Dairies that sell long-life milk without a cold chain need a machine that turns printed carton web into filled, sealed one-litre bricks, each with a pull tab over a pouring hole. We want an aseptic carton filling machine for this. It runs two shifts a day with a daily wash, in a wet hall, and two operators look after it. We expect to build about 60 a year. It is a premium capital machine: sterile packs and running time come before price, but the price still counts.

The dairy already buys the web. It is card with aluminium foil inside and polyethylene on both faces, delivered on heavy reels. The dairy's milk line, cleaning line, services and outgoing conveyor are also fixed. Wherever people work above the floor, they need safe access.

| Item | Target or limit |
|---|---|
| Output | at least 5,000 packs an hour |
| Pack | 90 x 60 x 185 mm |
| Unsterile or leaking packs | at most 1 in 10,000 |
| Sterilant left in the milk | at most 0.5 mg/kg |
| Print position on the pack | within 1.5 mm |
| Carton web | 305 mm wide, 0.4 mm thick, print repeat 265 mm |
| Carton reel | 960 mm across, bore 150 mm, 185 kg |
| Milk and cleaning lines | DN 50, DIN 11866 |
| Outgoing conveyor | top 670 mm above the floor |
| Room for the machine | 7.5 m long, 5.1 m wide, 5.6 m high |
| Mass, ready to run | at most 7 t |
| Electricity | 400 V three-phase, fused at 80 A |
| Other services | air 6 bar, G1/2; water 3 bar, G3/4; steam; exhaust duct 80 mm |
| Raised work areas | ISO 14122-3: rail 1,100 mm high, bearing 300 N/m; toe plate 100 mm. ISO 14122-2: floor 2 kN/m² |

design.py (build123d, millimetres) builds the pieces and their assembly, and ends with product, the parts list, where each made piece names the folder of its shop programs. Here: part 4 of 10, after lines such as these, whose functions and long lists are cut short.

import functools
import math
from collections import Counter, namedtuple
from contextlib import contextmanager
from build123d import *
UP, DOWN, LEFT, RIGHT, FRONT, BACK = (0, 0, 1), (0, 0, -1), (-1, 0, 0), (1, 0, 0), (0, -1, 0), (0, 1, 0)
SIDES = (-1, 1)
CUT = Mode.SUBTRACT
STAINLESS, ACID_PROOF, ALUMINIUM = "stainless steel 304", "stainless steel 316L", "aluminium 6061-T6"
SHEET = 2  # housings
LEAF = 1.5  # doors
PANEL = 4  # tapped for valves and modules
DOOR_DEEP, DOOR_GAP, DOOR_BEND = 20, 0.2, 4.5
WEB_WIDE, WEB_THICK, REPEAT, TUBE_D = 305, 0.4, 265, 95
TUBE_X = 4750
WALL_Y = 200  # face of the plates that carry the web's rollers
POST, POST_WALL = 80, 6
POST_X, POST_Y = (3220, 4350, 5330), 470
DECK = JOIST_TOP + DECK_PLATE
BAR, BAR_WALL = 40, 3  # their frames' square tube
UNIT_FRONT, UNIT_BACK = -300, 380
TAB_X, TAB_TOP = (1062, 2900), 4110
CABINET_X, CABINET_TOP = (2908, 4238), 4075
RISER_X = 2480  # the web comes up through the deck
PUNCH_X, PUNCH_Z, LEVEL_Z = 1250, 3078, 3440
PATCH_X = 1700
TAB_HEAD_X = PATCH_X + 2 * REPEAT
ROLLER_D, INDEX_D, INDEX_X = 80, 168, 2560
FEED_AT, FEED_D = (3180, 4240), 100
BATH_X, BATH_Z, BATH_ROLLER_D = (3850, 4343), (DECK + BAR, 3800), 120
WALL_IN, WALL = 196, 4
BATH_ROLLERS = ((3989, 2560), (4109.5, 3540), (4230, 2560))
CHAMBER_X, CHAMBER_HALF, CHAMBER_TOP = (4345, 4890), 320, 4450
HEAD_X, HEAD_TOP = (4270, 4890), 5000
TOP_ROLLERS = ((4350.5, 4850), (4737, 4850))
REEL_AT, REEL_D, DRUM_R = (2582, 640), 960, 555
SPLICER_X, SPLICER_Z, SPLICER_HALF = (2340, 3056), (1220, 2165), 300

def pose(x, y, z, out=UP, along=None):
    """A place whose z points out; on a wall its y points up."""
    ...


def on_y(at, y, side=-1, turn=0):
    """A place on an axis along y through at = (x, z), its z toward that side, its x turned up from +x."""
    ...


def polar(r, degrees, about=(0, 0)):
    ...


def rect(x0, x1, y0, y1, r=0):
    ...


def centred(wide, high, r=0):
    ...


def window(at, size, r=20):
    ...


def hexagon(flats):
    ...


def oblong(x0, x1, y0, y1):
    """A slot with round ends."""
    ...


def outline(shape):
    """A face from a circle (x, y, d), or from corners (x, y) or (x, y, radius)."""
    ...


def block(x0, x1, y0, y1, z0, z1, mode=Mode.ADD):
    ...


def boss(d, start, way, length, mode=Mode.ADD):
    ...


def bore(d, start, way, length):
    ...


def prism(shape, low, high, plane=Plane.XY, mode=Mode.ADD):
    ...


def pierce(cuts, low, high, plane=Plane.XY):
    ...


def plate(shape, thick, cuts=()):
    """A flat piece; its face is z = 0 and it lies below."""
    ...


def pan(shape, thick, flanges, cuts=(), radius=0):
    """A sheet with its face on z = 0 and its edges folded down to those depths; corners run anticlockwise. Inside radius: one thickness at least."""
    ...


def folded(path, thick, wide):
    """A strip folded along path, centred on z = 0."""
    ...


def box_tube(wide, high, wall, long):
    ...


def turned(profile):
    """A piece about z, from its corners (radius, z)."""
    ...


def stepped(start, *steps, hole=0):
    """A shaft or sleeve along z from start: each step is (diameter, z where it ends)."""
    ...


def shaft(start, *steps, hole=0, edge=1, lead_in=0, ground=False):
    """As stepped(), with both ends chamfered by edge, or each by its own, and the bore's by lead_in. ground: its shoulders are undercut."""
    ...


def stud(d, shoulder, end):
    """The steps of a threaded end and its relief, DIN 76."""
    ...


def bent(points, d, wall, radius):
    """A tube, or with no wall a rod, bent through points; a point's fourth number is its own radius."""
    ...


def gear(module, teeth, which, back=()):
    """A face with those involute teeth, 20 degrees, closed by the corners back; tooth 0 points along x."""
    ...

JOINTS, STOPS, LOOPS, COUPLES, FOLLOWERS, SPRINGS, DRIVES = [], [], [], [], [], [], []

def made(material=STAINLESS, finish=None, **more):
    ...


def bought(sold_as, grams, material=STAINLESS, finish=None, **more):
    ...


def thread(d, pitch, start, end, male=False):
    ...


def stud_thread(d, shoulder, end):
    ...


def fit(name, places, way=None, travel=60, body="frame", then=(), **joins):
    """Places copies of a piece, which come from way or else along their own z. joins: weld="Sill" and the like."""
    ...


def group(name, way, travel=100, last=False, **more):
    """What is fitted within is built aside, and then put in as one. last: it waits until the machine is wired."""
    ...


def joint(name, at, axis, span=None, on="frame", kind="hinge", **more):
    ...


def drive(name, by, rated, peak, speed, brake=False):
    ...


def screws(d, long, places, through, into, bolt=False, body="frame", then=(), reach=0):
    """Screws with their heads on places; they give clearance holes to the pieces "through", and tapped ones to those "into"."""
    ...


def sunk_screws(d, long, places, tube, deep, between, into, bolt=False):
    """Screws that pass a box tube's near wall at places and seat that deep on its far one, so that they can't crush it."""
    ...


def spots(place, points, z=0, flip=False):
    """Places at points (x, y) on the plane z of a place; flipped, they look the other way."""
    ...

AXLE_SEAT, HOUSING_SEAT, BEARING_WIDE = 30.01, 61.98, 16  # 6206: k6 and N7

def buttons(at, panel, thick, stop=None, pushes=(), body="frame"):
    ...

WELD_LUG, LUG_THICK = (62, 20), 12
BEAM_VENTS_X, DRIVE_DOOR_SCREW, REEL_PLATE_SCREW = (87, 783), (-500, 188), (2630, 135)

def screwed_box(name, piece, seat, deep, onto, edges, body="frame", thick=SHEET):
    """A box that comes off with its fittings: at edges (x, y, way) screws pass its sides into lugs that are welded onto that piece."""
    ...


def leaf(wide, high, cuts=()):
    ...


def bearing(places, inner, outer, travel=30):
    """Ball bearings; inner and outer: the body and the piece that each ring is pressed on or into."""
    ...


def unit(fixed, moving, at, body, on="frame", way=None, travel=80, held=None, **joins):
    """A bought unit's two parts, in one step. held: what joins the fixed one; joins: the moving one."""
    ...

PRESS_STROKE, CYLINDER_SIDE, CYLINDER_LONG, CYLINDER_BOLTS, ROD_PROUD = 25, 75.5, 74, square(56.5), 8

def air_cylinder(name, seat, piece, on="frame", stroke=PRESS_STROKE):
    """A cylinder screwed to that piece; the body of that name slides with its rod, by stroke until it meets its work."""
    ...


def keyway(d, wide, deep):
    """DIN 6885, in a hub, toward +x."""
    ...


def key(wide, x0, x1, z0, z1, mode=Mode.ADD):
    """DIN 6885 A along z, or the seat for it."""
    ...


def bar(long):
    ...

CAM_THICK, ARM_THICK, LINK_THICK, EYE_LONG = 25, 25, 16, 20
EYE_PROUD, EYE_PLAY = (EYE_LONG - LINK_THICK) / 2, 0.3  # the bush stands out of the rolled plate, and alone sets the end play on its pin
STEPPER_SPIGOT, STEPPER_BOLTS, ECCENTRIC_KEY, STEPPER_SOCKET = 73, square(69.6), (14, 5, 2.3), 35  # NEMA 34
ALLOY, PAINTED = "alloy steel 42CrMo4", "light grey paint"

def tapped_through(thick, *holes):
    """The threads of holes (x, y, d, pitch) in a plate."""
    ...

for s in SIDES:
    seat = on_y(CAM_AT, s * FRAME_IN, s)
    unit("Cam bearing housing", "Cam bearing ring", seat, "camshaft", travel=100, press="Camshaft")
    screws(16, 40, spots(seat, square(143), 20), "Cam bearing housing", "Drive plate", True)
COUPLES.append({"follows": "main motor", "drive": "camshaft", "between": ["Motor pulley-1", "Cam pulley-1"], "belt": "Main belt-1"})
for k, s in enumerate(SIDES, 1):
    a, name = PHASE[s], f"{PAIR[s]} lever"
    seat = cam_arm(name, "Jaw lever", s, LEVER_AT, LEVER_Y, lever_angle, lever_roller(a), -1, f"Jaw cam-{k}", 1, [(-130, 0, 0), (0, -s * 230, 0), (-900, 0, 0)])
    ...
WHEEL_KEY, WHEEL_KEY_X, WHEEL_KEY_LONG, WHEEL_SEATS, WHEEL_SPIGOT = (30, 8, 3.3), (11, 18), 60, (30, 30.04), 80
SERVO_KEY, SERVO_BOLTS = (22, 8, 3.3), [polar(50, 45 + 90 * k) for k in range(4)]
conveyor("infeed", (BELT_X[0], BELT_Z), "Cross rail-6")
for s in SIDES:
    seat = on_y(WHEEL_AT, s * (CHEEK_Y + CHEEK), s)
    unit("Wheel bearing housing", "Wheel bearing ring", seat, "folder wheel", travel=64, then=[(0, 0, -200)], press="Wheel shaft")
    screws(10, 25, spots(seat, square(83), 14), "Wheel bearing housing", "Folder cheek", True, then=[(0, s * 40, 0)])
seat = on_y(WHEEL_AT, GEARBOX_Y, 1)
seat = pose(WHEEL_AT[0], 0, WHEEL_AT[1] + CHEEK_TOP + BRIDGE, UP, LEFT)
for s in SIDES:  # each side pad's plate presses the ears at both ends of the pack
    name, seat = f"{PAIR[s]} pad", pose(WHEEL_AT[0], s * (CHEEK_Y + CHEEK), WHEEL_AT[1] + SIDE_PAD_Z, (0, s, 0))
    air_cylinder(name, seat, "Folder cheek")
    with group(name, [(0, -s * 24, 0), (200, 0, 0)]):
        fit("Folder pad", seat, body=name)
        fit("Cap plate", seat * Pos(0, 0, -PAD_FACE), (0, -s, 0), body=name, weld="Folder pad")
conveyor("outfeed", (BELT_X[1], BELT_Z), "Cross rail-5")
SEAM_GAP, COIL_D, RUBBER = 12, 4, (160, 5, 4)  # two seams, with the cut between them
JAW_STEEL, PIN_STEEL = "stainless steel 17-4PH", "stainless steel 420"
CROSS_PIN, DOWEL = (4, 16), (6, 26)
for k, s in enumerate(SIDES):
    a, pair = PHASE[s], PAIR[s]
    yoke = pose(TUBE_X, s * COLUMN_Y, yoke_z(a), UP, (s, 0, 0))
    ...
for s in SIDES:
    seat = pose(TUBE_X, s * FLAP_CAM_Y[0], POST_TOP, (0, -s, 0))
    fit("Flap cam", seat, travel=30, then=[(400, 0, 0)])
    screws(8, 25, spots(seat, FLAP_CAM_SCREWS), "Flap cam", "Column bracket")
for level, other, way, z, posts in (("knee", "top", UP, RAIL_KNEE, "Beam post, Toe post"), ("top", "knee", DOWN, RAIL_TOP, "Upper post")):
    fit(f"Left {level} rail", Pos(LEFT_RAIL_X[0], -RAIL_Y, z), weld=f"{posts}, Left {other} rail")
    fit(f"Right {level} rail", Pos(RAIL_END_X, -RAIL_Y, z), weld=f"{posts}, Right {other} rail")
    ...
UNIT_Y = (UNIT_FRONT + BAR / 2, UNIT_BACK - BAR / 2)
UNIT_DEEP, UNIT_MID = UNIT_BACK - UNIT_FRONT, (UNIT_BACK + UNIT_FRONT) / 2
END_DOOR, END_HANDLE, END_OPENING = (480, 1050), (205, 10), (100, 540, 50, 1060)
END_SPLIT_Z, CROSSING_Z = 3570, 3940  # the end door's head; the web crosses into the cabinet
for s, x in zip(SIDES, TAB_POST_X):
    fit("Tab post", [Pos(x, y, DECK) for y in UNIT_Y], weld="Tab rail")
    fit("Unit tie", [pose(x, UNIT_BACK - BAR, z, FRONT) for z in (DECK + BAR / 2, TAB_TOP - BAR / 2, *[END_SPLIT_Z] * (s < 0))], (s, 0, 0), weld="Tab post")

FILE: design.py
@made()
def make_tab_end_sheet():
    return plate(rect(0, UNIT_DEEP - 12, 0, END_SPLIT_Z - DECK - 50), SHEET, [rect(*END_OPENING, 20)])


@made()
def make_tab_end_door():
    """The power cabinet has two more."""
    return leaf(*END_DOOR)


@made()
def make_air_panel():
    return pan(centred(760, 740), PANEL, (0, 70, 0, 70))


@made()
def make_chute_plate():
    return plate([(0, 0), (130, 0), (145, 115), (-45, 190), (-50, 150)], 6, [(-28, 160, 12), (100, 70, 12)])


@made()
def make_chute_bar():
    return box_tube(30, 54, 2, 1700 - TAB_X[0] - BAR)


@made()
def make_crossing_hood():
    return pan(rect(0, 110, 0, 600), SHEET, (165, 0, 165, 0))


ROOF_RAIL = ([(0, 0, 0), (0, 0, 22), (380, 0, 22), (380, 0, 0)], 12, 0, 18)


@made()
def make_roof_rail():
    return bent(*ROOF_RAIL)


fit("Tab end sheet", pose(TAB_X[0] - SHEET, UNIT_BACK - 6, DECK + 34, LEFT), weld="Tab post")
seat = pose(TAB_X[0] - DOOR_DEEP, UNIT_MID, 3830, LEFT)
fit("Tab end frame", seat, weld="Tab post")
fit("Tab end pane", seat * Pos(0, 0, -LEAF), RIGHT, 100, then=[(0, 0, 550)], glue="Tab end frame")
fit("Air panel", pose(2109, UNIT_FRONT + BAR + 70, 2827, BACK), weld="Tab mullion")
fit("Chute bar", pose(TAB_X[0] + BAR, UNIT_Y[0] + 3, 2762, RIGHT), FRONT, weld="Tab post, Tab mullion")

fit("Chute plate", pose(1452, UNIT_Y[0] + 4, 2789, FRONT), weld="Chute bar")


# ---------------------------------------------------------------- reel housing and splicer

REEL_WALL, REEL_FRONT, REEL_PLATE = 12, -167, 4
REEL_END = POST_X[0] - POST / 2 - LEAF  # the housing stands against the body's end sheet
REEL_FLOOR = [(2560, 72), (2780, 58), (3130, 178), (REEL_END, 178)]
DANCER_AT, DANCER_ARM, DANCER_SWING, DANCER_Y = (RISER_X + 420.5, 1411), 380, 18, WALL_Y - EYE_PLAY / 2 - EYE_PROUD - LINK_THICK  # it swings both ways and stores 235 of web
DANCER_SENSOR_AT, BRAKE_R, BRAKE_STROKE, PRINTER_AT = polar(120, 180, DANCER_AT), 76, 2, (RISER_X - 70, 1980)  # the printer faces the pack's outside
HOOD_HALF, HOOD_Z = 210, (1590, 2275)
HOOD = [(0, HOOD_Z[1]), (85, HOOD_Z[1]), (268, 2150), (140, HOOD_Z[0]), (0, HOOD_Z[0])]  # how far it stands out, at each height


def at_reel(points):
    return [(x - REEL_AT[0], z - REEL_AT[1]) for x, z in points]


def dancer_slot(pivot, middle):
    """The head of the roller's screw runs in it, and stops the arm."""
    with BuildSketch() as slot:
        SlotArc(Edge.make_three_point_arc(*(polar(DANCER_ARM, middle + DANCER_SWING * k, pivot) for k in (-1, 0, 1))), 18.2)
    return slot.sketch.face()


REEL_WALL_TAPS = [(*at, d, pitch) for at, d, pitch in zip(at_reel([DANCER_AT, DANCER_SENSOR_AT]), (16, 18), (2, 1))]


@made(threads=tapped_through(REEL_WALL, *REEL_WALL_TAPS))
def make_reel_wall():
    top, left = SPLICER_Z[1] - SHEET, SPLICER_X[0] + SHEET
    shape = at_reel([(2480, 90), (2780, 62), (3130, 182), (REEL_END, 182), (REEL_END, top), (left + 5, top), (left, top - 5), (left, 1290), (2480, 1290)])
    drum = (outline(shape) + half_disc(510, -80)).face()
    return plate(drum, REEL_WALL, [dancer_slot(at_reel([DANCER_AT])[0], 180), (0, BRAKE_R, 22), *(hole[:3] for hole in REEL_WALL_TAPS), rect(120, 500, 950, 1420, 40)])


@made()
def make_reel_front_plate():
    return plate(at_reel([*REEL_FLOOR, (REEL_END, SPLICER_Z[0]), (REEL_FLOOR[0][0], SPLICER_Z[0])]), REEL_PLATE)


@made()
def make_reel_floor():
    return folded(at_reel(REEL_FLOOR), SHEET, WALL_Y - REEL_FRONT - REEL_PLATE)


def half_disc(r, to):
    return (outline((0, 0, 2 * r)) - outline(rect(to, 2 * r, -2 * r, 2 * r))).face()


@made()
def make_splicer_hoop():
    wide, high = SPLICER_X[1] - SPLICER_X[0], SPLICER_Z[1] - SPLICER_Z[0]
    with BuildPart() as part:
        add(folded([(wide, high), (0, high), (0, 30), (85, 0), (138, 0)], SHEET, 2 * (SPLICER_HALF - DOOR_DEEP)))
        pierce([rect(410, 900, -185, 185, 20), rect(375, 860, 228, 266, 8)], -1, 3, Plane.YZ)
        block(RISER_X - SPLICER_X[0] - 25, RISER_X - SPLICER_X[0] + 25, high - 3, high, -175, 175, CUT)
    return part.part


def splicer_panel(x0, x1, top, corner=False):
    foot = [(x0, 30), (x0 + 85, 0)] if corner else [(x0, 0)]
    return [*foot, (x1, 0), (x1, top), (x0, top)]


@made()
def make_left_splicer_panel():
    return pan(splicer_panel(0, 355, 893, True), SHEET, DOOR_DEEP)


@made()
def make_right_splicer_panel():
    return pan(splicer_panel(0, 361, 893), SHEET, DOOR_DEEP)


@made()
def make_splicer_band():
    return pan(rect(0, SPLICER_X[1] - SPLICER_X[0], 0, 52), SHEET, DOOR_DEEP)


@made()
def make_splicer_back():
    return plate(splicer_panel(0, REEL_END - SPLICER_X[0], SPLICER_Z[1] - SPLICER_Z[0], True), LEAF)


@made()
def make_reel_column():
    return pan(rect(0, REEL_END - SPLICER_X[1], 0, 2030), SHEET, (0, SPLICER_HALF + REEL_FRONT, 0, SPLICER_HALF + REEL_FRONT), radius=DOOR_BEND)


REEL_BUTTONS = ((126, 669), (188, 669), (250, 669), (188, 619))
REEL_STOP = (188, 758)


@made()
def make_reel_control_box():
    vents = [(60 + 22 * i, 300 + 22 * k, 7) for i in range(5) for k in range(4)]
    return pan(rect(0, 362, 0, SPLICER_Z[0] - 215), SHEET, SPLICER_HALF + REEL_FRONT, [(*at, 22.3) for at in (REEL_STOP, *REEL_BUTTONS)] + vents)


@made()
def make_splicer_box():
    return pan(centred(520, 325), SHEET, 90, [(195, -85, 22.3), rect(-20, -8, 70, 130, 5)])


@made(threads=tapped_through(26, (0, 0, 10, 1.5)))
def make_latch_block():
    return plate(centred(70, 130, 6), 26, [(0, 0, 10)])


fit("Reel wall", on_y(REEL_AT, WALL_Y), LEFT, weld="Drive end sheet")
fit("Reel floor", on_y(REEL_AT, (WALL_Y + REEL_FRONT + REEL_PLATE) / 2), DOWN, 30, weld="Reel front plate")
fit("Splicer hoop", on_y((SPLICER_X[0], SPLICER_Z[0]), 0), FRONT, 600, weld="Reel wall")
seat = pose(SPLICER_X[0] - 90, 0, 1423, LEFT)
with screwed_box("splicer box", "Splicer box", seat, 90, "Splicer hoop", [(s * 260, 0, (s, 0, 0)) for s in SIDES]):
    buttons(seat, "Splicer box", SHEET, pushes=[(195, -85)])


REEL_SPAN, CRADLE = WALL_Y - REEL_FRONT - REEL_PLATE, 8


REEL_SEATS, ROLLER_SEATS, CRADLE_R = (25, 353), (31, 369), 12
AXLE_HEAD_R, COLLAR_Z = AXLE_SEAT / 2 - 0.5, REEL_SEATS[1] - 8


def two_seats(start, end):
    """The side of an axle with a bearing's seat at each end; the first ring slides over the waist between them."""
    seat, waist, wide = AXLE_SEAT / 2, 14.75, BEARING_WIDE + 4
    return [(seat, start), (seat, start + wide), (waist, start + wide + 2), (waist, end - wide - 2), (seat, end - wide), (seat, end - 0.5), (seat - 0.5, end)]


def two_housings(start, end):
    """The bore of a roller with a bearing's seat at each end, from its end back."""
    seat, shoulder = HOUSING_SEAT / 2, 28
    return [(seat, end), (seat, end - BEARING_WIDE), (shoulder, end - BEARING_WIDE), (shoulder, start + BEARING_WIDE), (seat, start + BEARING_WIDE), (seat, start)]


@made()
def make_reel_axle():
    """The brake's thrust goes through the front bearing onto its collar, and by its head, which hooks behind the rear cradle, back into the wall."""
    head, rear, front = LUG_THICK - 0.2, LUG_THICK + CRADLE + 1.5, REEL_SPAN - CRADLE - 1.5
    seats = [(r, rear + COLLAR_Z - z) for r, z in two_seats(rear, COLLAR_Z)[::-1]]
    return turned([(0, 1), (AXLE_HEAD_R, 1), (AXLE_HEAD_R, head), (CRADLE_R, head), (CRADLE_R, rear), *seats, (19, COLLAR_Z), (19, front), (CRADLE_R, front), (CRADLE_R, REEL_SPAN - 1), (0, REEL_SPAN - 1)])


@made()
def make_reel_cradle():
    return plate([(-22, -90), (70, -90), (70, 45, 6), (CRADLE_R, 45, 6), (CRADLE_R, -CRADLE_R, CRADLE_R), (-CRADLE_R, -CRADLE_R, CRADLE_R), (-CRADLE_R, 8, 3), (-22, 8, 3)], CRADLE)


CORE_D, MANDREL_D, RIB_FLOOR = 150, 149, 71.3
RIB_GROOVE = [WALL_Y + s * (RUBBER[0] + RUBBER[1]) / 2 for s in SIDES]


@made(ALUMINIUM)
def make_reel_mandrel():
    """The core slides on with play, and is gripped by the two rubber ribs in its grooves."""
    (back, front), flange = REEL_SEATS, WALL_Y - WEB_WIDE / 2
    with BuildPart() as part:
        add(turned([(94, back), (94, flange), (MANDREL_D / 2, flange), (MANDREL_D / 2, front - 8), (70, front), (HOUSING_SEAT / 2, front), *two_housings(back, COLLAR_Z)[1:]]))
        for s in SIDES:
            key(RUBBER[1], s * RIB_FLOOR, s * CORE_D / 2, *RIB_GROOVE, CUT)
    return part.part


@bought("reel of laminated carton web 960 x 305, core 150", 185000, "card", "#6f6150 plastic", prop=True)
def make_reel():
    return stepped(-WEB_WIDE / 2, (REEL_D, WEB_WIDE / 2), hole=CORE_D)


@made()
def make_dancer_arm():
    return plate(oblong(-DANCER_ARM - 25, 25, -25, 25), LINK_THICK, [(0, 0, 24), (-DANCER_ARM, 0, 38)])


@made()
def make_roller_axle():
    return turned([(0, 0), (19, 0), (19, ROLLER_SEATS[0]), *two_seats(ROLLER_SEATS[0], ROLLER_SEATS[1] + 3), (0, ROLLER_SEATS[1] + 3)])


@made()
def make_guide_roller():
    rim, (back, front) = ROLLER_D / 2, ROLLER_SEATS
    return turned([(rim - 1, back), (rim, back + 1), (rim, front - 1), (rim - 1, front), *two_housings(back, front)])


@bought("thermal ink-jet date printer 12.7, 24 V 40 W, with stand-off bar tapped M12", 1400, ALUMINIUM, "dark grey paint", threads=[thread(12, 1.75, (0, 0, 0), (0, 0, 32))])
def make_date_printer():
    with BuildPart() as part:
        boss(30, (0, 0, 0), UP, WALL_Y)
        prism([(-67, -20), (-45, -40, 6), (50, -40, 6), (50, 40, 6), (-45, 40, 6), (-67, 20)], WALL_Y - 35, WALL_Y + 35)
        bore(12, (0, 0, 0), UP, 32)
    return part.part


def onto_axle(name, seat, on="frame"):
    """A roller and its two ball bearings."""
    bearing(seat * Pos(0, 0, ROLLER_SEATS[0]), (on, "Roller axle"), (name, "Guide roller"), 350)
    fit("Guide roller", seat, travel=350, body=name)
    bearing(seat * Pos(0, 0, ROLLER_SEATS[1] - BEARING_WIDE), (on, "Roller axle"), (name, "Guide roller"))
    joint(name, seat.position, BACK, on=on)


def guide_roller(name, at, wall, thick, path=None):
    """A roller that is overhung from a wall."""
    with group(name, path or FRONT, 520):
        fit("Roller axle", on_y(at, WALL_Y))
        onto_axle(name, on_y(at, WALL_Y))
    screws(12, 40, [on_y(at, WALL_Y + thick, 1)], wall, "Roller axle")


def dancer(name, pivot, turn, sensor, wall, thick):
    """An arm whose roller rests in the web by its weight;"""
    end, back = polar(DANCER_ARM, 180 + turn, pivot), DANCER_Y + LINK_THICK + EYE_PROUD
    joint(name, (pivot[0], DANCER_Y, pivot[1]), BACK, (-DANCER_SWING, DANCER_SWING), holds_by="load")
    with group(name, FRONT, 520):
        fit("Dancer arm", on_y(pivot, DANCER_Y, turn=turn), body=name)
        fit("Roller axle", on_y(end, back), body=name, weld="Dancer arm")
        fit("Eye bush", on_y(pivot, DANCER_Y - EYE_PROUD), body=name, press="Dancer arm")
        onto_axle(f"{name} roller", on_y(end, back), name)
    fit("Link pin", on_y(pivot, WALL_Y))
    fit("Photocell", on_y(sensor, WALL_Y + thick, 1), travel=15)
    screws(12, 40, [on_y(end, back, 1)], "", "Roller axle", body=name)  # its head runs in the wall's slot


ROLLER_R = ROLLER_D / 2 + 0.5  # to the web's middle
REEL_ROLLER, DANCER_ROLLER, SPLICER_ROLLER = (2980, DANCER_AT[1] - 2 * ROLLER_R), (DANCER_AT[0] - DANCER_ARM, DANCER_AT[1]), (RISER_X + ROLLER_R, 1680)
seat = on_y(REEL_AT, WALL_Y)
fit("Weld lug", [seat * pose(*at, LUG_THICK, UP, BACK) for at in ((-18, -52), (66, 0))], weld="Reel wall")
fit("Reel cradle", seat * Pos(0, 0, LUG_THICK + CRADLE), weld="Weld lug")
joint("reel", seat.position, FRONT)
fit("Date printer", on_y(PRINTER_AT, WALL_Y, turn=180), travel=500)
screws(12, 40, [on_y(PRINTER_AT, WALL_Y + REEL_WALL, 1)], "Reel wall", "Date printer")
dancer("dancer", DANCER_AT, 0, DANCER_SENSOR_AT, "Reel wall", REEL_WALL)
guide_roller("reel roller", REEL_ROLLER, "Reel wall", REEL_WALL)
guide_roller("splicer roller", SPLICER_ROLLER, "Reel wall", REEL_WALL)


# ---------------------------------------------------------------- presses for splice, hole, patch and tab

PRESS_TOP, PRESS_BORE, MARK_Y, GUIDE_ROD_Y, GUIDE_ROD_Z = 130, 24, 110, 180, (-45, 75)
TOOL_TRAVEL = 22  # a hot tool meets the web with 3 of its cylinder's stroke left, so that the whole 1680 N bear on the joint
ANVIL_WIDE, ANVIL_PAD, ANVIL_FACE = 76, 3, -WEB_THICK / 2
ROD_END, TOOL_FACE, TOOL_BACK, HEATER_Z = PRESS_TOP - ROD_PROUD, TOOL_TRAVEL + WEB_THICK / 2, 65, 38
STRIP_WIDE, STRIP_THICK, STRIP_Z = 30, 0.2, 12  # patch and tab strip come in so far off the web, on the hot head's side
STRIP_STEP = {"patch": 58, "tab": 75}  # the tab's last 17 lie beyond the head and stay loose, as its grip
SHEAR_X, SHEAR_PLAY, BLADE, BLADE_BEVEL = (40, 50), 0.05, (44, 42, 3), 30
FEEDER_END, FEEDER_BOLTS, STRIP_GUIDE_X = 180, [(s * 39, 22) for s in SIDES], 210
STEM_D, SPIGOT_D, POUR_HOLE, PUNCH_D = PRESS_BORE - 0.05, PRESS_BORE + 0.04, 20, 19.96
PUNCH_STEM, PUNCH_TIP, PUNCH_NECK, PUNCH_BUSH_D, PRESS_THROAT = POUR_HOLE - 0.01, PRESS_STROKE - 3, 6, 40, 70
HEAD_D, SPLICE_HALF, GUIDE_SEAT, GUIDE_BORE, SLIDE_OFF = 50, 155, 24.97, 25.05, 0.5
STEM_SOCKET = thread(10, 1.5, (0, 0, TOOL_BACK), (0, 0, TOOL_BACK - 14))


@made(ALUMINIUM, threads=[thread(18, 1, (0, MARK_Y, PRESS_TOP), (0, MARK_Y, PRESS_TOP - 12))])
def make_press_frame():
    """A C-frame about the web's middle, open to the front; the cylinder stands on top,
    Its back is screwed to a wall, or slides on two rods."""
    with BuildPart() as part:
        prism([(-50, -70), (WALL_Y, -70), (WALL_Y, PRESS_TOP), (-50, PRESS_TOP), (-50, PRESS_THROAT), (163, PRESS_THROAT, 11), (163, -20, 11), (-50, -20)], -40, 40, Plane.YZ)
        bore(PRESS_BORE, (0, 0, -70), UP, PRESS_TOP + 70)
        bore(18, (0, MARK_Y, PRESS_TOP), DOWN, 12)
        bore(17, (0, MARK_Y, PRESS_TOP), DOWN, PRESS_TOP)
        pierce([(GUIDE_ROD_Y + SLIDE_OFF, z, GUIDE_BORE) for z in GUIDE_ROD_Z], -40, 40, Plane.YZ)
    return part.part


@made("tool steel D2", threads=[stud_thread(10, ROD_END, ROD_END + 14)])
def make_punch():
    """Its slender neck gives way sideways, so that the bush leads it and not the cylinder."""
    tip, stem, neck, relief, step, top, collar = PUNCH_D / 2, PUNCH_STEM / 2, PUNCH_NECK / 2, 3.9, PUNCH_TIP + 9, PRESS_THROAT + 8, ROD_END - 4
    guided = [(0, PUNCH_TIP), (tip, PUNCH_TIP), (tip, step), (stem, step), (stem, top)]
    driven = [(8, collar), (8, ROD_END), (relief, ROD_END), (relief, ROD_END + 3), (5, ROD_END + 3), (5, ROD_END + 13), (4, ROD_END + 14), (0, ROD_END + 14)]
    return turned([*guided, (neck, top), (neck, collar), *driven])


@made("bronze CuSn12")
def make_punch_bush():
    """It sits in the same reamed bore as the die, and leads the punch's tip within 0.012 of the 0.02 cutting clearance. Behind the stem it holds grease."""
    return shaft(PUNCH_TIP, (PUNCH_BUSH_D, PRESS_THROAT), (SPIGOT_D, PRESS_THROAT + 18), hole=POUR_HOLE, edge=0.5)


@made("tool steel D2")
def make_die():
    return shaft(-40, (SPIGOT_D, -20), (58, -0.5), hole=POUR_HOLE, edge=0.6, ground=True)


@made("stainless steel 303", threads=[stud_thread(10, ROD_END, ROD_END + 14), stud_thread(10, TOOL_BACK, TOOL_BACK - 12)])
def make_tool_stem():
    """It guides a hot tool in the frame, and keeps the heat from the cylinder."""
    return shaft(TOOL_BACK - 12, (10, TOOL_BACK - 3), (7.8, TOOL_BACK), (STEM_D, ROD_END), *stud(10, ROD_END, ROD_END + 14))


def heater_thread(half):
    return thread(12, 1, (0, -half, HEATER_Z), (0, 10 - half, HEATER_Z))


def hot_tool(half, heater):
    bore(10, (0, 0, TOOL_BACK), DOWN, 14)
    bore(12, (0, -half, HEATER_Z), BACK, 10)
    bore(10, (0, -half, HEATER_Z), BACK, heater + 1)


@made("brass C360", "brass", threads=[STEM_SOCKET, heater_thread(HEAD_D / 2)])
def make_sealing_head():
    with BuildPart() as part:
        block(-18, SHEAR_X[0] - SHEAR_PLAY - BLADE[2], -HEAD_D / 2, HEAD_D / 2, TOOL_FACE, TOOL_BACK)
        hot_tool(HEAD_D / 2, 40)
    return part.part


@made(PIN_STEEL)
def make_strip_knife():
    """It goes with the head, and shears off the length that lies under it."""
    wide, high, thick = BLADE
    with BuildPart() as part:
        prism([(0, 0), (high, 0), (high, thick), (thick / math.tan(math.radians(BLADE_BEVEL)), thick)], -wide / 2, wide / 2, Plane.YZ)
    return part.part


@made(PIN_STEEL)
def make_shear_plate():
    """The strip passes over the window's sill, which is raked so that the cut runs across."""
    return plate(rect(-48, 48, 3, 100, 4), SHEAR_X[1] - SHEAR_X[0], [[(-18, STRIP_Z - 1.4, 2), (18, STRIP_Z - 0.2, 2), (18, 62, 2), (-18, 62, 2)]])


STRIP_FEEDER = "pneumatic gripper feed cylinder for strip to 32 wide, stroke set to 75 at most, 100 N, with holding clamp"


def strip_slot():
    """At its inlet the holding clamp is shut on the strip."""
    for end, high in ((FEEDER_END - 7, 1), (FEEDER_END, STRIP_THICK)):
        block(SHEAR_X[1], end, -STRIP_WIDE / 2 - 1, STRIP_WIDE / 2 + 1, STRIP_Z - high / 2, STRIP_Z + high / 2, CUT)


@bought(STRIP_FEEDER, 520, ALUMINIUM)
def make_strip_feeder():
    with BuildPart() as part:
        block(SHEAR_X[1], SHEAR_X[1] + 8, -48, 48, 3, 40)
        block(SHEAR_X[1], FEEDER_END, -30, 30, 3, 40)
        block(70, FEEDER_END - 7, -24.1, 24.1, 6, 40, CUT)
        strip_slot()
        pierce([(*at, 6.6) for at in FEEDER_BOLTS], SHEAR_X[1], SHEAR_X[1] + 8, Plane.YZ)
    return part.part


@bought(STRIP_FEEDER, 130, ALUMINIUM, "dark grey paint")
def make_strip_gripper():
    with BuildPart() as part:
        block(FEEDER_END - 31, FEEDER_END - 7, -24, 24, 6, 46)
        strip_slot()
    return part.part


@made("silicone", "red rubber")
def make_anvil_pad():
    return plate(centred(ANVIL_WIDE, 304), ANVIL_PAD)


@made(ALUMINIUM, threads=[STEM_SOCKET, heater_thread(SPLICE_HALF)])
def make_splicing_bar():
    with BuildPart() as part:
        block(-12, 12, -SPLICE_HALF, SPLICE_HALF, TOOL_FACE, TOOL_BACK)
        hot_tool(SPLICE_HALF, 300)
    return part.part


@made(ALUMINIUM)
def make_anvil():
    with BuildPart() as part:
        boss(SPIGOT_D, (0, 0, -40), UP, 20)
        block(-ANVIL_WIDE / 2, ANVIL_WIDE / 2, -152, 152, -20, ANVIL_FACE - ANVIL_PAD)
    return part.part


HEATER_THREAD = [thread(12, 1, (0, 0, 0), (0, 0, -9), True)]


def cartridge_heater(long):
    with BuildPart() as part:
        add(stepped(-long, (9.96, -9), (12, 0), (8, 10)))
        prism(hexagon(14), 0, 5)
    return part.part


@bought("cartridge heater 10 x 40, 230 V 200 W, with thermocouple and thermal fuse, nipple M12 x 1", 28, threads=HEATER_THREAD)
def make_head_heater():
    return cartridge_heater(40)


@bought("cartridge heater 10 x 300, 230 V 630 W, with thermocouple and thermal fuse, nipple M12 x 1", 130, threads=HEATER_THREAD)
def make_bar_heater():
    return cartridge_heater(300)


HEATERS = {"Sealing head": ("Head heater", HEAD_D / 2), "Splicing bar": ("Bar heater", SPLICE_HALF)}


def strip_cutter(strip, at, frame, on):
    """The knife on the head, its shear plate on the frame, and the feed that pushes a step of strip in for each pack."""
    head, face = f"{strip} head", at * pose(SHEAR_X[1], 0, 0, RIGHT)
    out, blade = tuple(Plane(face).z_dir), at * pose(SHEAR_X[0] - SHEAR_PLAY, 0, TOOL_BACK - BLADE[1], LEFT)
    fit("Strip knife", blade, out, body=head)
    screws(6, 12, spots(blade, [(s * 11, 32) for s in SIDES], flip=True), "Strip knife", "Sealing head", True, head)
    fit("Shear plate", face, body=on)
    screws(6, 30, spots(face, [(s * 18, 85) for s in SIDES]), "Shear plate", frame, body=on)
    by = unit("Strip feeder", "Strip gripper", at, f"{strip} feed", on, out)
    screws(6, 16, spots(face, FEEDER_BOLTS, 8), "Strip feeder", "Shear plate", body=on)
    joint(f"{strip} feed", face.position, -Plane(face).z_dir, (0, STRIP_STEP[strip]), on, "slide")
    drive(f"{strip} feed", by, 100, 120, 600)


def press(name, at, tool, anvil, wall=None, thick=0, on="frame", strip=None):
    frame = "Press frame"
    with group(name, FRONT, 520):
        fit(frame, at, body=on)
        fit(anvil, at, [tuple(Plane(at).z_dir * 22), (0, -350, 0)], body=on, press=frame)
        if tool in HEATERS:
            heater, half = HEATERS[tool]
            fit("Anvil pad", at * Pos(0, 0, ANVIL_FACE), FRONT, 350, on, glue=anvil)
            fit(tool, at, FRONT, 350, name)
            fit("Tool stem", at, travel=100, body=name)
            fit(heater, at * pose(0, -half, HEATER_Z, FRONT), travel=310, body=name)
        else:
            fit("Punch bush", at, [tuple(Plane(at).z_dir * -21), (0, -350, 0)], body=on, press=frame)
            fit(tool, at, travel=350, body=name)
        air_cylinder(name, at * Pos(0, 0, PRESS_TOP), frame, on, TOOL_TRAVEL if tool in HEATERS else PRESS_STROKE)
        if strip:
            strip_cutter(strip, at, frame, on)
    if wall:
        screws(12, 40, [at * pose(0, WALL_Y + thick, z, BACK) for z in (-24, 105)], wall, frame, then=[(40, 0, 0)])


@made("phenolic laminate", "#6b4426 plastic", threads=[stud_thread(10, -ROD_PROUD, 6)])
def make_brake_pad():
    """It presses on the mandrel's flange: 50 N m at 6 bar."""
    return shaft(BRAKE_STROKE - 25 - REEL_WALL, (34, -22), (18, -ROD_PROUD), *stud(10, -ROD_PROUD, 6))


def upright(x, z):
    """A press at a rising run of the web, its cylinder toward +x."""
    return pose(x, 0, z, RIGHT, DOWN)


press("splicer", upright(RISER_X, 1800), "Splicing bar", "Anvil", "Reel wall", REEL_WALL)
brake = seat * pose(0, BRAKE_R, -REEL_WALL, DOWN, FRONT)
air_cylinder("reel brake", brake, "Reel wall", stroke=BRAKE_STROKE)
fit("Brake pad", brake, FRONT, body="reel brake")
fit("Reel front plate", on_y(REEL_AT, REEL_FRONT), weld="Drive end sheet")
head = pose(REEL_PLATE_SCREW[0], REEL_FRONT, REEL_PLATE_SCREW[1], FRONT)
fit("Weld lug", head * Pos(0, 0, -REEL_PLATE), LEFT, 120, weld="Reel front plate")
screws(6, 12, [head], "Reel front plate", "Weld lug", True)
fit("Reel cradle", seat * Pos(0, 0, REEL_SPAN), LEFT, 120, weld="Reel front plate")
with group("reel", [(0, 0, 25), (-1100, 0, 0)]):  # rolled in on a trolley and lowered into its cradles
    fit("Reel axle", seat, rests="Reel cradle")
    bearing(seat * pose(0, 0, COLLAR_Z, DOWN), ("frame", "Reel axle"), ("reel", "Reel mandrel"), 350)
    fit("Reel mandrel", seat * Rot(Z=90), BACK, 360, "reel")
    ribs = fit("Pressure rubber", [pose(REEL_AT[0], 0, REEL_AT[1] + s * (RIB_FLOOR + RUBBER[2]), (0, 0, s), BACK) for s in SIDES], body="reel", glue="Reel mandrel")
    bearing(seat * pose(0, 0, REEL_SEATS[0] + BEARING_WIDE, DOWN), ("frame", "Reel axle"), ("reel", "Reel mandrel"), 45)
    fit("Reel", on_y(REEL_AT, 0), travel=350, body="reel", rests=ribs[1])
fit("Reel column", pose(SPLICER_X[1], -SPLICER_HALF, 150, FRONT), weld="Reel front plate, Drive end sheet")
seat = pose(2690, -SPLICER_HALF, 215, FRONT)
with screwed_box("reel controls", "Reel control box", seat, SPLICER_HALF + REEL_FRONT, "Reel front plate", [(0, 150, LEFT), (0, 850, LEFT), (320, 0, FRONT)]):
    buttons(seat, "Reel control box", SHEET, REEL_STOP, REEL_BUTTONS)
fit("Splicer band", pose(SPLICER_X[0], -SPLICER_HALF, SPLICER_Z[1] - 52, FRONT), weld="Splicer hoop, Reel column")
fit("Left splicer panel", pose(SPLICER_X[0], -SPLICER_HALF, SPLICER_Z[0], FRONT), weld="Splicer hoop, Splicer band")
fit("Right splicer panel", pose(SPLICER_X[0] + 355, -SPLICER_HALF, SPLICER_Z[0], FRONT), weld="Left splicer panel, Reel column")
fit("Latch block", pose(2642, REEL_FRONT - 26, 655, FRONT), weld="Reel front plate")
fit("Ball knob", pose(2642, REEL_FRONT - 26, 655, FRONT))


# ---------------------------------------------------------------- pull-tab stations and indexing rollers

STATION_PLATE, INDEX_CHEEK_Y = 20, WALL_Y - 2 * WALL_IN - 16
COVER = 6  # nip and index roller touch, so the web squeezes the rubber cover by its own thickness: about 700 N
INDEX_AT = (INDEX_X, LEVEL_Z - (INDEX_D + WEB_THICK) / 2)
GEAR_MODULE, GEAR_TEETH, GEAR_KEY_X = 3, 56, (7, 14)
NIP_AT = (INDEX_X + (INDEX_D + FEED_D) / 2, INDEX_AT[1])
SERVO_AT = (INDEX_X, INDEX_AT[1] + GEAR_MODULE * GEAR_TEETH)
LOOP_AT = (2702, 2800)  # the loop's roller stores 470 of web between the stepping and the steady run
LOOP_PIVOT = (LOOP_AT[0] - DANCER_ARM, LOOP_AT[1])
LOOP_SENSOR_AT = polar(120, 10, LOOP_PIVOT)
PILLARS = ((INDEX_X - 70, INDEX_AT[1] - 125), (INDEX_X + 70, INDEX_AT[1] + 85), (INDEX_X + 160, INDEX_AT[1] + 112))
ECCENTRIC_AT, ECCENTRIC_D, ECCENTRIC = (TAB_HEAD_X - 75, LEVEL_Z + 15), 70, 5
ROD_BLOCK_X = (TAB_HEAD_X - 160, TAB_HEAD_X + 115)
PLATE_BACK, UPRIGHT_X = WALL_Y + STATION_PLATE, (1440, 1870)
GEAR_Y = PLATE_BACK + 4
PLATE_AT = (TAB_X[0] + BAR, DECK + 6)
TAB_SPRING_D, TAB_SPRING_WIRE, TAB_SPRING_FREE = 33, 3, 80
ROLLER_KEY = (20, 6, 2.8)
STRIP_REELS, STRIP_WOUND, CAP = ((1910, 2900), (2580, 3900), (3390, 3760)), 140, 6
GUIDE_R = 12.5 + STRIP_THICK  # from a guide bar to its strip's middle
STRIP_GUIDES = [(x + s * STRIP_GUIDE_X, LEVEL_Z + s * (STRIP_Z + GUIDE_R)) for s, x in zip(SIDES, (PATCH_X, TAB_HEAD_X))]  # the patch goes under the web, which is the pack's inside, and the tab on top
CYCLONE_AT, CYCLONE_INLET, CYCLONE_VENT, WASTE_BORE = (UPRIGHT_X[0] + 50, WALL_Y - 235, 3660), 196, 30, 19


def on_station_plate(at, *more):
    return at[0] - PLATE_AT[0], at[1] - PLATE_AT[1], *more


STATION_TAPS = [on_station_plate(LOOP_PIVOT, 16, 2), on_station_plate(LOOP_SENSOR_AT, 18, 1)]


@made(threads=tapped_through(STATION_PLATE, *STATION_TAPS))
def make_station_plate():
    seats = [on_station_plate(INDEX_AT, HOUSING_SEAT), on_station_plate(NIP_AT, HOUSING_SEAT), on_station_plate(ECCENTRIC_AT, STEPPER_SPIGOT), on_station_plate(SERVO_AT, WHEEL_SPIGOT)]
    seats += [on_station_plate(at, 16) for at in (*STRIP_REELS[:2], *STRIP_GUIDES)]
    windows = [rect(290, 680, 260, 800, 40), rect(420, 720, 1250, 1600, 40), rect(900, 1340, 1250, 1600, 40), dancer_slot(on_station_plate(LOOP_PIVOT), 0)]
    return plate(rect(0, TAB_X[1] - TAB_X[0] - 2 * BAR, 0, TAB_TOP - DECK - 10), STATION_PLATE, [*seats, *(hole[:3] for hole in STATION_TAPS), *windows])


@made(ALUMINIUM)
def make_index_cheek():
    return plate([(-100, -155, 25), (180, -60, 25), (180, 140, 25), (-100, 60, 25)], 16, [(x, 0, HOUSING_SEAT) for x in (0, NIP_AT[0] - INDEX_X)])


GEAR_SEAT = SERVO_KEY[0] + 0.04  # s6 in the gear's H7


@made(ALUMINIUM)
def make_index_roller():
    with BuildPart() as part:
        add(shaft(-290, (GEAR_SEAT, -PLATE_BACK), (AXLE_SEAT, -WALL_Y), (38, -165), (INDEX_D, 165), (38, -INDEX_CHEEK_Y - 16), (AXLE_SEAT, -INDEX_CHEEK_Y)))
        key(WHEEL_KEY[1], *GEAR_KEY_X, -GEAR_Y - WHEEL_KEY_LONG, -GEAR_Y, CUT)
    return part.part


@made(ALUMINIUM, "dark grey paint")
def make_feed_roller():
    """A second one is the index roller's nip."""
    with BuildPart() as part:
        add(shaft(-WALL_Y - FEED_POST, (AXLE_SEAT, -WALL_Y), (38, -165), (FEED_D - 2 * COVER, 165), (38, -INDEX_CHEEK_Y - 16), (AXLE_SEAT, -FEED_POST_Y - FEED_POST - 2)))
        pierce([(0, 0, 20), keyway(*ROLLER_KEY)], -FEED_POST_Y - 52, -FEED_POST_Y)
    return part.part


@made("rubber EPDM", "black rubber")
def make_roller_sleeve():
    """A rubber tube that is stretched over its roller."""
    return stepped(-165, (FEED_D, 165), hole=FEED_D - 2 * COVER - 0.5)


@made("steel C45", "blackened steel")
def make_index_gear():
    return plate(gear(GEAR_MODULE, GEAR_TEETH, range(GEAR_TEETH)), 20, [(0, 0, SERVO_KEY[0]), keyway(*SERVO_KEY)])


@made(ALLOY)
def make_tab_eccentric():
    return plate((0, ECCENTRIC, ECCENTRIC_D - 0.04), 16, [(0, 0, 14), keyway(*ECCENTRIC_KEY)])


@made(ALUMINIUM)
def make_guide_block():
    with BuildPart() as part:
        block(-15, 15, 160, WALL_Y, -70, 100)
        pierce([(GUIDE_ROD_Y, z, GUIDE_SEAT) for z in GUIDE_ROD_Z], -15, 15, Plane.YZ)
    return part.part


@made()
def make_tab_spring():
    return stepped(0, (TAB_SPRING_D, ROD_BLOCK_X[1] - TAB_HEAD_X - 55), hole=TAB_SPRING_D - 2 * TAB_SPRING_WIRE)


REEL_HUB = 35.8  # from a strip reel's middle to its hub's end


@made()
def make_strip_spindle():
    return stepped(-12, (16, 0), (36, WALL_Y - REEL_HUB - 0.1), (25, WALL_Y + 20.1))


@made("acetal (POM)", "white plastic")
def make_strip_reel():
    return stepped(-REEL_HUB, (50, -20), (320, -16), (76, 16), (320, 20), hole=25.1)


@made(STAINLESS, "dark grey paint")
def make_station_upright():
    return folded([(0, 0), (70, 0), (70, -150), (0, -150)], 5, 560)


CYCLONE = [(0, 228), (73, 228, 6), (73, 170.3), (18, 0.6)]  # its inside


@made()
def make_waste_cyclone():
    with BuildPart() as part:
        add(turned([*CYCLONE, (20, 0), (75, 170), (75, 230, 8), (0, 230)]))
        bore(CYCLONE_VENT, (0, 0, CYCLONE_INLET), UP, 40)
        bore(WASTE_BORE, (0, 0, CYCLONE_INLET), LEFT, 80)
    return part.part


@bought("in-line air conveyor, bore 19, 6 bar, stainless, with weld end", 320)
def make_ejector():
    return stepped(0, (25, 20), (44, 55), (25, 75), hole=WASTE_BORE)


@made(ACID_PROOF)
def make_axle_cap():
    return stepped(0, (90, CAP))


@made(ACID_PROOF)
def make_wet_axle():
    """Also the pillars of the index rollers' cheek, and the tab station's guide rods."""
    return stepped(-WALL_IN, (25, WALL_IN))


def strip_reel(name, at, y, spindle, seat, end):
    """A reel at y, kept on its spindle by a cap at that end."""
    with group(name, FRONT, 400):
        fit(spindle, seat)
        fit("Strip reel", on_y(at, y), body=name)
        fit("Axle cap", on_y(at, end))
        screws(10, 25, [on_y(at, end - CAP)], "Axle cap", spindle, True)
    joint(name, (at[0], y, at[1]), BACK)


TAB_ROLLERS = ((RISER_X - ROLLER_R, 2530), (PUNCH_X + ROLLER_R, 2530 + 2 * ROLLER_R), (PUNCH_X + ROLLER_R, LEVEL_Z - ROLLER_R), (2800, CROSSING_Z - ROLLER_R))

with group("tab stations", [(0, 0, 600), (0, 19, 0), (0, 0, 1150)]):
    fit("Station plate", on_y(PLATE_AT, WALL_Y))
    for k, at in enumerate(TAB_ROLLERS, 1):
        guide_roller(f"tab roller {k}", at, "Station plate", STATION_PLATE)
    press("punch", upright(PUNCH_X, PUNCH_Z), "Punch", "Die", "Station plate", STATION_PLATE)
    fit("Photocell", upright(PUNCH_X, PUNCH_Z) * Pos(0, MARK_Y, PRESS_TOP), travel=15)
    press("patch head", Pos(PATCH_X, 0, LEVEL_Z) * Rot(Y=180), "Sealing head", "Anvil", "Station plate", STATION_PLATE, strip="patch")
    dancer("loop", LOOP_PIVOT, 180, LOOP_SENSOR_AT, "Station plate", STATION_PLATE)
    joint("tab slide", (TAB_HEAD_X, GUIDE_ROD_Y, LEVEL_Z), RIGHT, (-ECCENTRIC, ECCENTRIC), kind="slide")
    with group("tab station", FRONT, 300):
        press("tab head", Pos(TAB_HEAD_X, -SLIDE_OFF, LEVEL_Z), "Sealing head", "Anvil", on="tab slide", strip="tab")
        fit("Wet axle", [pose(sum(ROD_BLOCK_X) / 2, GUIDE_ROD_Y, LEVEL_Z + z, RIGHT) for z in GUIDE_ROD_Z], travel=300, press="Guide block")
        for z in GUIDE_ROD_Z:
            ends = [(x, GUIDE_ROD_Y, LEVEL_Z + z) for x in (TAB_HEAD_X + 40, ROD_BLOCK_X[1] - 15)]
            SPRINGS.append({"copy": fit("Tab spring", pose(*ends[0], RIGHT), travel=150)[0], "from": ["frame", ends[1]], "to": ["tab slide", ends[0]]})
        for s, x in zip(SIDES, ROD_BLOCK_X):
            fit("Guide block", Pos(x, 0, LEVEL_Z), (s, 0, 0), 100)
    screws(12, 40, [on_y((x, LEVEL_Z + z), PLATE_BACK, 1) for x in ROD_BLOCK_X for z in (-15, 45)], "Station plate", "Guide block")
    seat = on_y(ECCENTRIC_AT, PLATE_BACK, 1)
    joint("tab adjuster", seat.position, BACK)
    drive("tab adjuster", unit("Stepper", "Stepper shaft", seat, "tab adjuster"), 5, 6.8, 360)
    screws(6, 30, spots(seat, STEPPER_BOLTS, 10), "Stepper", "Station plate")
    fit("Tab eccentric", on_y(ECCENTRIC_AT, WALL_Y - 17), body="tab adjuster", press="Stepper shaft")
    FOLLOWERS.append({"joint": "tab slide", "between": ["Press frame-4", "Tab eccentric-1"], "toward": -1})
    fit("Wet axle", [on_y(at, WALL_Y - WALL_IN) for at in PILLARS], weld="Station plate")
    NIP_PAIR, geared = (("index roller", "Index roller", INDEX_AT), ("nip roller", "Feed roller", NIP_AT)), on_y(INDEX_AT, GEAR_Y, -1, 180 / GEAR_TEETH)
    for name, piece, at in NIP_PAIR:
        bearing(on_y(at, WALL_Y + 16), (name, piece), ("frame", "Station plate"))
        with group(name, FRONT, 500):
            fit(piece, on_y(at, 0, -1, 180 / GEAR_TEETH), body=name)
            if at == NIP_AT:
                fit("Roller sleeve", on_y(at, 0), travel=500, body=name, press=piece)
        joint(name, (at[0], 0, at[1]), BACK)
    fit("Index cheek", on_y(INDEX_AT, INDEX_CHEEK_Y), travel=100)
    screws(10, 25, [on_y(at, INDEX_CHEEK_Y) for at in PILLARS], "Index cheek", "Wet axle", True)
    for name, piece, at in NIP_PAIR:
        bearing(on_y(at, INDEX_CHEEK_Y + 16), (name, piece), ("frame", "Index cheek"), 100)
    fit("Wheel key", geared * Pos(GEAR_KEY_X[0] - WHEEL_KEY_X[0]), tuple(Plane(geared).x_dir), 20, "index roller")
    fit("Index gear", geared, BACK, 80, "index roller", press="Index roller")
    seat = on_y(SERVO_AT, WALL_Y)
    joint("index servo", seat.position, BACK)
    drive("index roller", unit("Wheel motor", "Wheel motor shaft", seat, "index servo"), 45, 130, 900)
    screws(6, 16, spots(seat, SERVO_BOLTS, 8), "Wheel motor", "Station plate")
    fit("Index gear", on_y(SERVO_AT, GEAR_Y), BACK, body="index servo", press="Wheel motor shaft")
    COUPLES.append({"follows": "nip roller", "drive": "index roller", "between": ["Roller sleeve-1", "Index roller-1"], "friction": True})
    COUPLES.append({"follows": "index servo", "drive": "index roller", "ratio": -1, "between": ["Index gear-2", "Index gear-1"]})
    fit("Station upright", [Pos(x, WALL_Y - 5, 3760) for x in UPRIGHT_X], FRONT, weld="Station plate")
    fit("Waste cyclone", Pos(CYCLONE_AT), FRONT, weld="Station upright")
    fit("Ejector", Pos(CYCLONE_AT) * pose(-75, 0, CYCLONE_INLET, LEFT), weld="Waste cyclone")
    for name, at in zip(("patch reel", "tab reel"), STRIP_REELS):
        strip_reel(name, at, 0, "Strip spindle", on_y(at, WALL_Y), -20.1)
        screws(12, 40, [on_y(at, PLATE_BACK, 1)], "Station plate", "Strip spindle")
    fit("Strip spindle", [on_y(at, WALL_Y) for at in STRIP_GUIDES], travel=450)
    screws(12, 40, [on_y(at, PLATE_BACK, 1) for at in STRIP_GUIDES], "Station plate", "Strip spindle")
sunk_screws(8, 25, [pose(x, WALL_Y + STATION_PLATE / 2, z, (s, 0, 0)) for s, x in zip(SIDES, TAB_X) for z in (DECK + BAR / 2, TAB_TOP - BAR / 2)], "Unit tie", BAR - BAR_WALL, "", "Station plate")
fit("Tab roof", Pos(sum(TAB_X) / 2, UNIT_MID, TAB_TOP + 14), weld="Tab rail")
fit("Crossing hood", Pos(2782, -280, TAB_TOP + 14 + 165), weld="Tab roof")
fit("Roof rail", Pos(2390, -282, TAB_TOP + 14), weld="Tab roof")


# ---------------------------------------------------------------- peroxide bath and tower

CHAMBER, CHAMBER_BASE, SEAL_Z, RING_Z, PIPE_Z = 3, 8, 2750, (3000, 3350, 3750), 4150
WEB_DOWN_X, CURL_TOP, STUB_LONG, EDGE_GUIDE_D = TUBE_X + TUBE_D / 2, 4820, 56, 18
EDGE_WIDE, EDGE_THICK, EDGE_WOUND = 8, 0.1, 155  # cross-wound over its reel's width: 2,400 m of edge strip, changed with each carton reel of 1,765 m
EDGE_GROOVE = [WEB_WIDE / 2 - WALL + s * (EDGE_WIDE / 2 + 0.2) for s in SIDES]
FLOAT_HIGH, FLOAT_LIFT, FLOAT_STOP = 120, 160, 10
HEAD_DOOR, HATCH, HATCH_SWITCH = (362, 450), (316, 404), 120
HEAD_HATCH_Z, CHAMBER_HATCH_Z = HEAD_TOP - HEAD_DOOR[1] / 2 - 2, (3025, 3645)
AIR_SLOT, KNIFE_AT, KNIFE_OFF = (2, 320), (4560, TOP_ROLLERS[0][1] + BATH_ROLLER_D / 2), 25
SQUEEZE_AT, SQUEEZE_D = (BATH_ROLLERS[2][0] + BATH_ROLLER_D / 2 + 0.25, 3720), 44
BATH_PORT_X, FEED_Z, OVERFLOW_Z, PROBE_Z, PROBE_HOLE = 4295, 2472, 3620, 3200, 16
JACKET_X, JACKET_Z, JACKET_WALL, JACKET_HEATER_Z = BATH_X[0] - 100, (2470, 3610), 3, 2530
SIDE_JACKET, SIDE_JACKET_DEEP = (JACKET_X + 6, 4250, 2810, 3500), 25  # left, right, bottom, top
EXHAUST_AT, SPILL_AT = (4140, 3715), (4430, 2690)  # vapour is drawn off over the bath's entry side, and under the exit seal
RING, OPEN_R, WAIST_R, FORMER_HALF = 20, 65, 20, 22
PRESSER_D, PRESSER_HALF, PRESSER_PIN, FORK_HALF = 22, 6, DOWEL[0], DOWEL[1] / 2  # the small rollers on strip and seam
COUNTER_R, FORK_BACK = (TUBE_D - PRESSER_D) / 2 - WEB_THICK - 0.1, 15.5  # a fork's back lies on its spring, or on the fill pipe
LEAF_LONG, LEAF_FOOT, LEAF_FREE, LEAF_SCREWS = 75, 33, 5, 7  # the spring is bent 5 degrees further than it sits: 45 N
SEAM_NIP_Z = RING_Z[1] + LEAF_LONG
SEAM_HEATER_AT, UNION_Z, FLOAT_Z = (TUBE_X - 70, 3675), (2840, 2900), 2080
HAND_HOLES = ((4020, 2690), (4200, 2690))  # their glasses come off, to thread and clean the lower rollers
RETURN_ORIFICE = 30  # 8 mbar at 60 m3/h: the chamber stays above the room's pressure, and the suction pipe below it
GLANDS = (("Chamber back", 4830, CHAMBER_HALF, 3560), ("Head back", 4680, WALL_Y, 4530))
VALVE_X, SUCTION_AT, CHAMBER_PROBE = TUBE_X - 220, (4430, 2975), (4430, 3500)
COVER_AT, COVER_DEEP, SIGHT_AT = (4575, 3528), 12, (4515, 2855)
BYPASSES = (("Air pipe", 4440, 4250, 1270, 35), ("Spray pipe", 4625, 4270, 470, 25.2), ("Spray pipe", 4700, 3210, 470, 25.2))  # x, top, length, hole
COVER_HOLES = [(x, top - k * long, d) for _, x, top, long, d in BYPASSES for k in (0, 1)] + [(*SIGHT_AT, 100)]
SPRAY_AT, VENT_AT = (4510, 4710), (4312, -160)
DN25, DN50, DN80 = (29, 1.5, 60), (53, 1.5, 160), (85, 2, 255)  # DIN 11866: outside, wall; radius of the bends


@made()
def make_cabinet_rail():
    return bar((CABINET_X[1] - CABINET_X[0] - 3 * BAR) / 2)


@made()
def make_cabinet_post():
    return bar(CABINET_TOP - DECK)


def bath_side():
    wide, high, shaft, tall = BATH_X[1] - BATH_X[0], BATH_Z[1] - BATH_Z[0], HEAD_X[0] - BATH_X[0], CHAMBER_TOP - BATH_Z[0]
    return plate([(0, 0), (wide, 0), (wide, tall), (shaft, tall), (shaft, high), (0, high)], WALL)


@made(ACID_PROOF)
def make_bath_side():
    return bath_side()


@made(ACID_PROOF)
def make_bath_back():
    """Its wing closes the water jacket; through two windows the hot water goes round the side jacket by its own buoyancy."""
    middle, (_, _, low, high) = (JACKET_X + BATH_X[0]) / 2, SIDE_JACKET
    holes = [(BATH_PORT_X, z, d) for z, d in ((FEED_Z, DN25[0] + 0.2), (OVERFLOW_Z, DN25[0] + 0.2), (PROBE_Z, PROBE_HOLE))]
    holes += [(*at, 100) for at in HAND_HOLES] + [(*EXHAUST_AT, DN50[0] + 0.2), (middle, JACKET_HEATER_Z, DN50[0])]
    machine = Plane((-BATH_X[0], -BATH_Z[0], 0))
    with BuildPart() as part:
        add(bath_side())
        prism(rect(JACKET_X, BATH_X[0], *JACKET_Z), -WALL, 0, machine)
        pierce([*holes, *(window((middle, z), (60, 100), 10) for z in (low + 60, high - 60))], -WALL, 0, machine)
    return part.part


@bought("bonded seal for M10, 20 x 2, 316 with FKM lip", 4, ACID_PROOF)
def make_seal_washer():
    return stepped(0, (20, 2), hole=10.1)


@made(ACID_PROOF)
def make_water_jacket():
    """With the side jacket it heats 0.7 m2 of the bath's wall: 5 kW and more from water at 95 C into peroxide at 74 C."""
    deep = BATH_X[0] - JACKET_X
    with BuildPart() as part:
        add(pan(rect(-WALL_IN, WALL_IN - 6, JACKET_Z[0] - JACKET_Z[1], 0), JACKET_WALL, (deep, deep, deep, 0)))
        bore(PROBE_HOLE, (120, 0, -deep / 2), FRONT, JACKET_WALL)
    return part.part


@made(ACID_PROOF)
def make_side_jacket():
    left, right, low, high = SIDE_JACKET
    return pan(centred(right - left, high - low), JACKET_WALL, SIDE_JACKET_DEEP)


@bought("tubular immersion heater for water, 400 V 9 kW, 8 W/cm2, 360 long, with thermostat and thermal cut-out, screwed into a weld-in socket DN 50", 3400, ACID_PROOF)
def make_immersion_heater():
    with BuildPart() as part:
        add(stepped(-15, (DN50[0] - 0.2, 0), (64, 20), (40, 50), (80, 110)))
        for k in range(12):
            boss(8.5, (*polar(20, 30 * k), 0), DOWN, 360)
    return part.part


@bought("hygienic pressure and temperature transmitter, IO-Link, 24 V, plug M12, in a weld-in socket 16", 350, ACID_PROOF)
def make_transmitter():
    return stepped(-12, (PROBE_HOLE - 0.2, 0), (26, 20), (18, 50), (32, 100), (12, 112))


@made("PTFE", "white plastic")
def make_squeeze_roller():
    """It grows 2.5 longer in the hot bath."""
    return stepped(1.3 - WALL_IN, (34, WALL_IN - 1.3), hole=25.2)
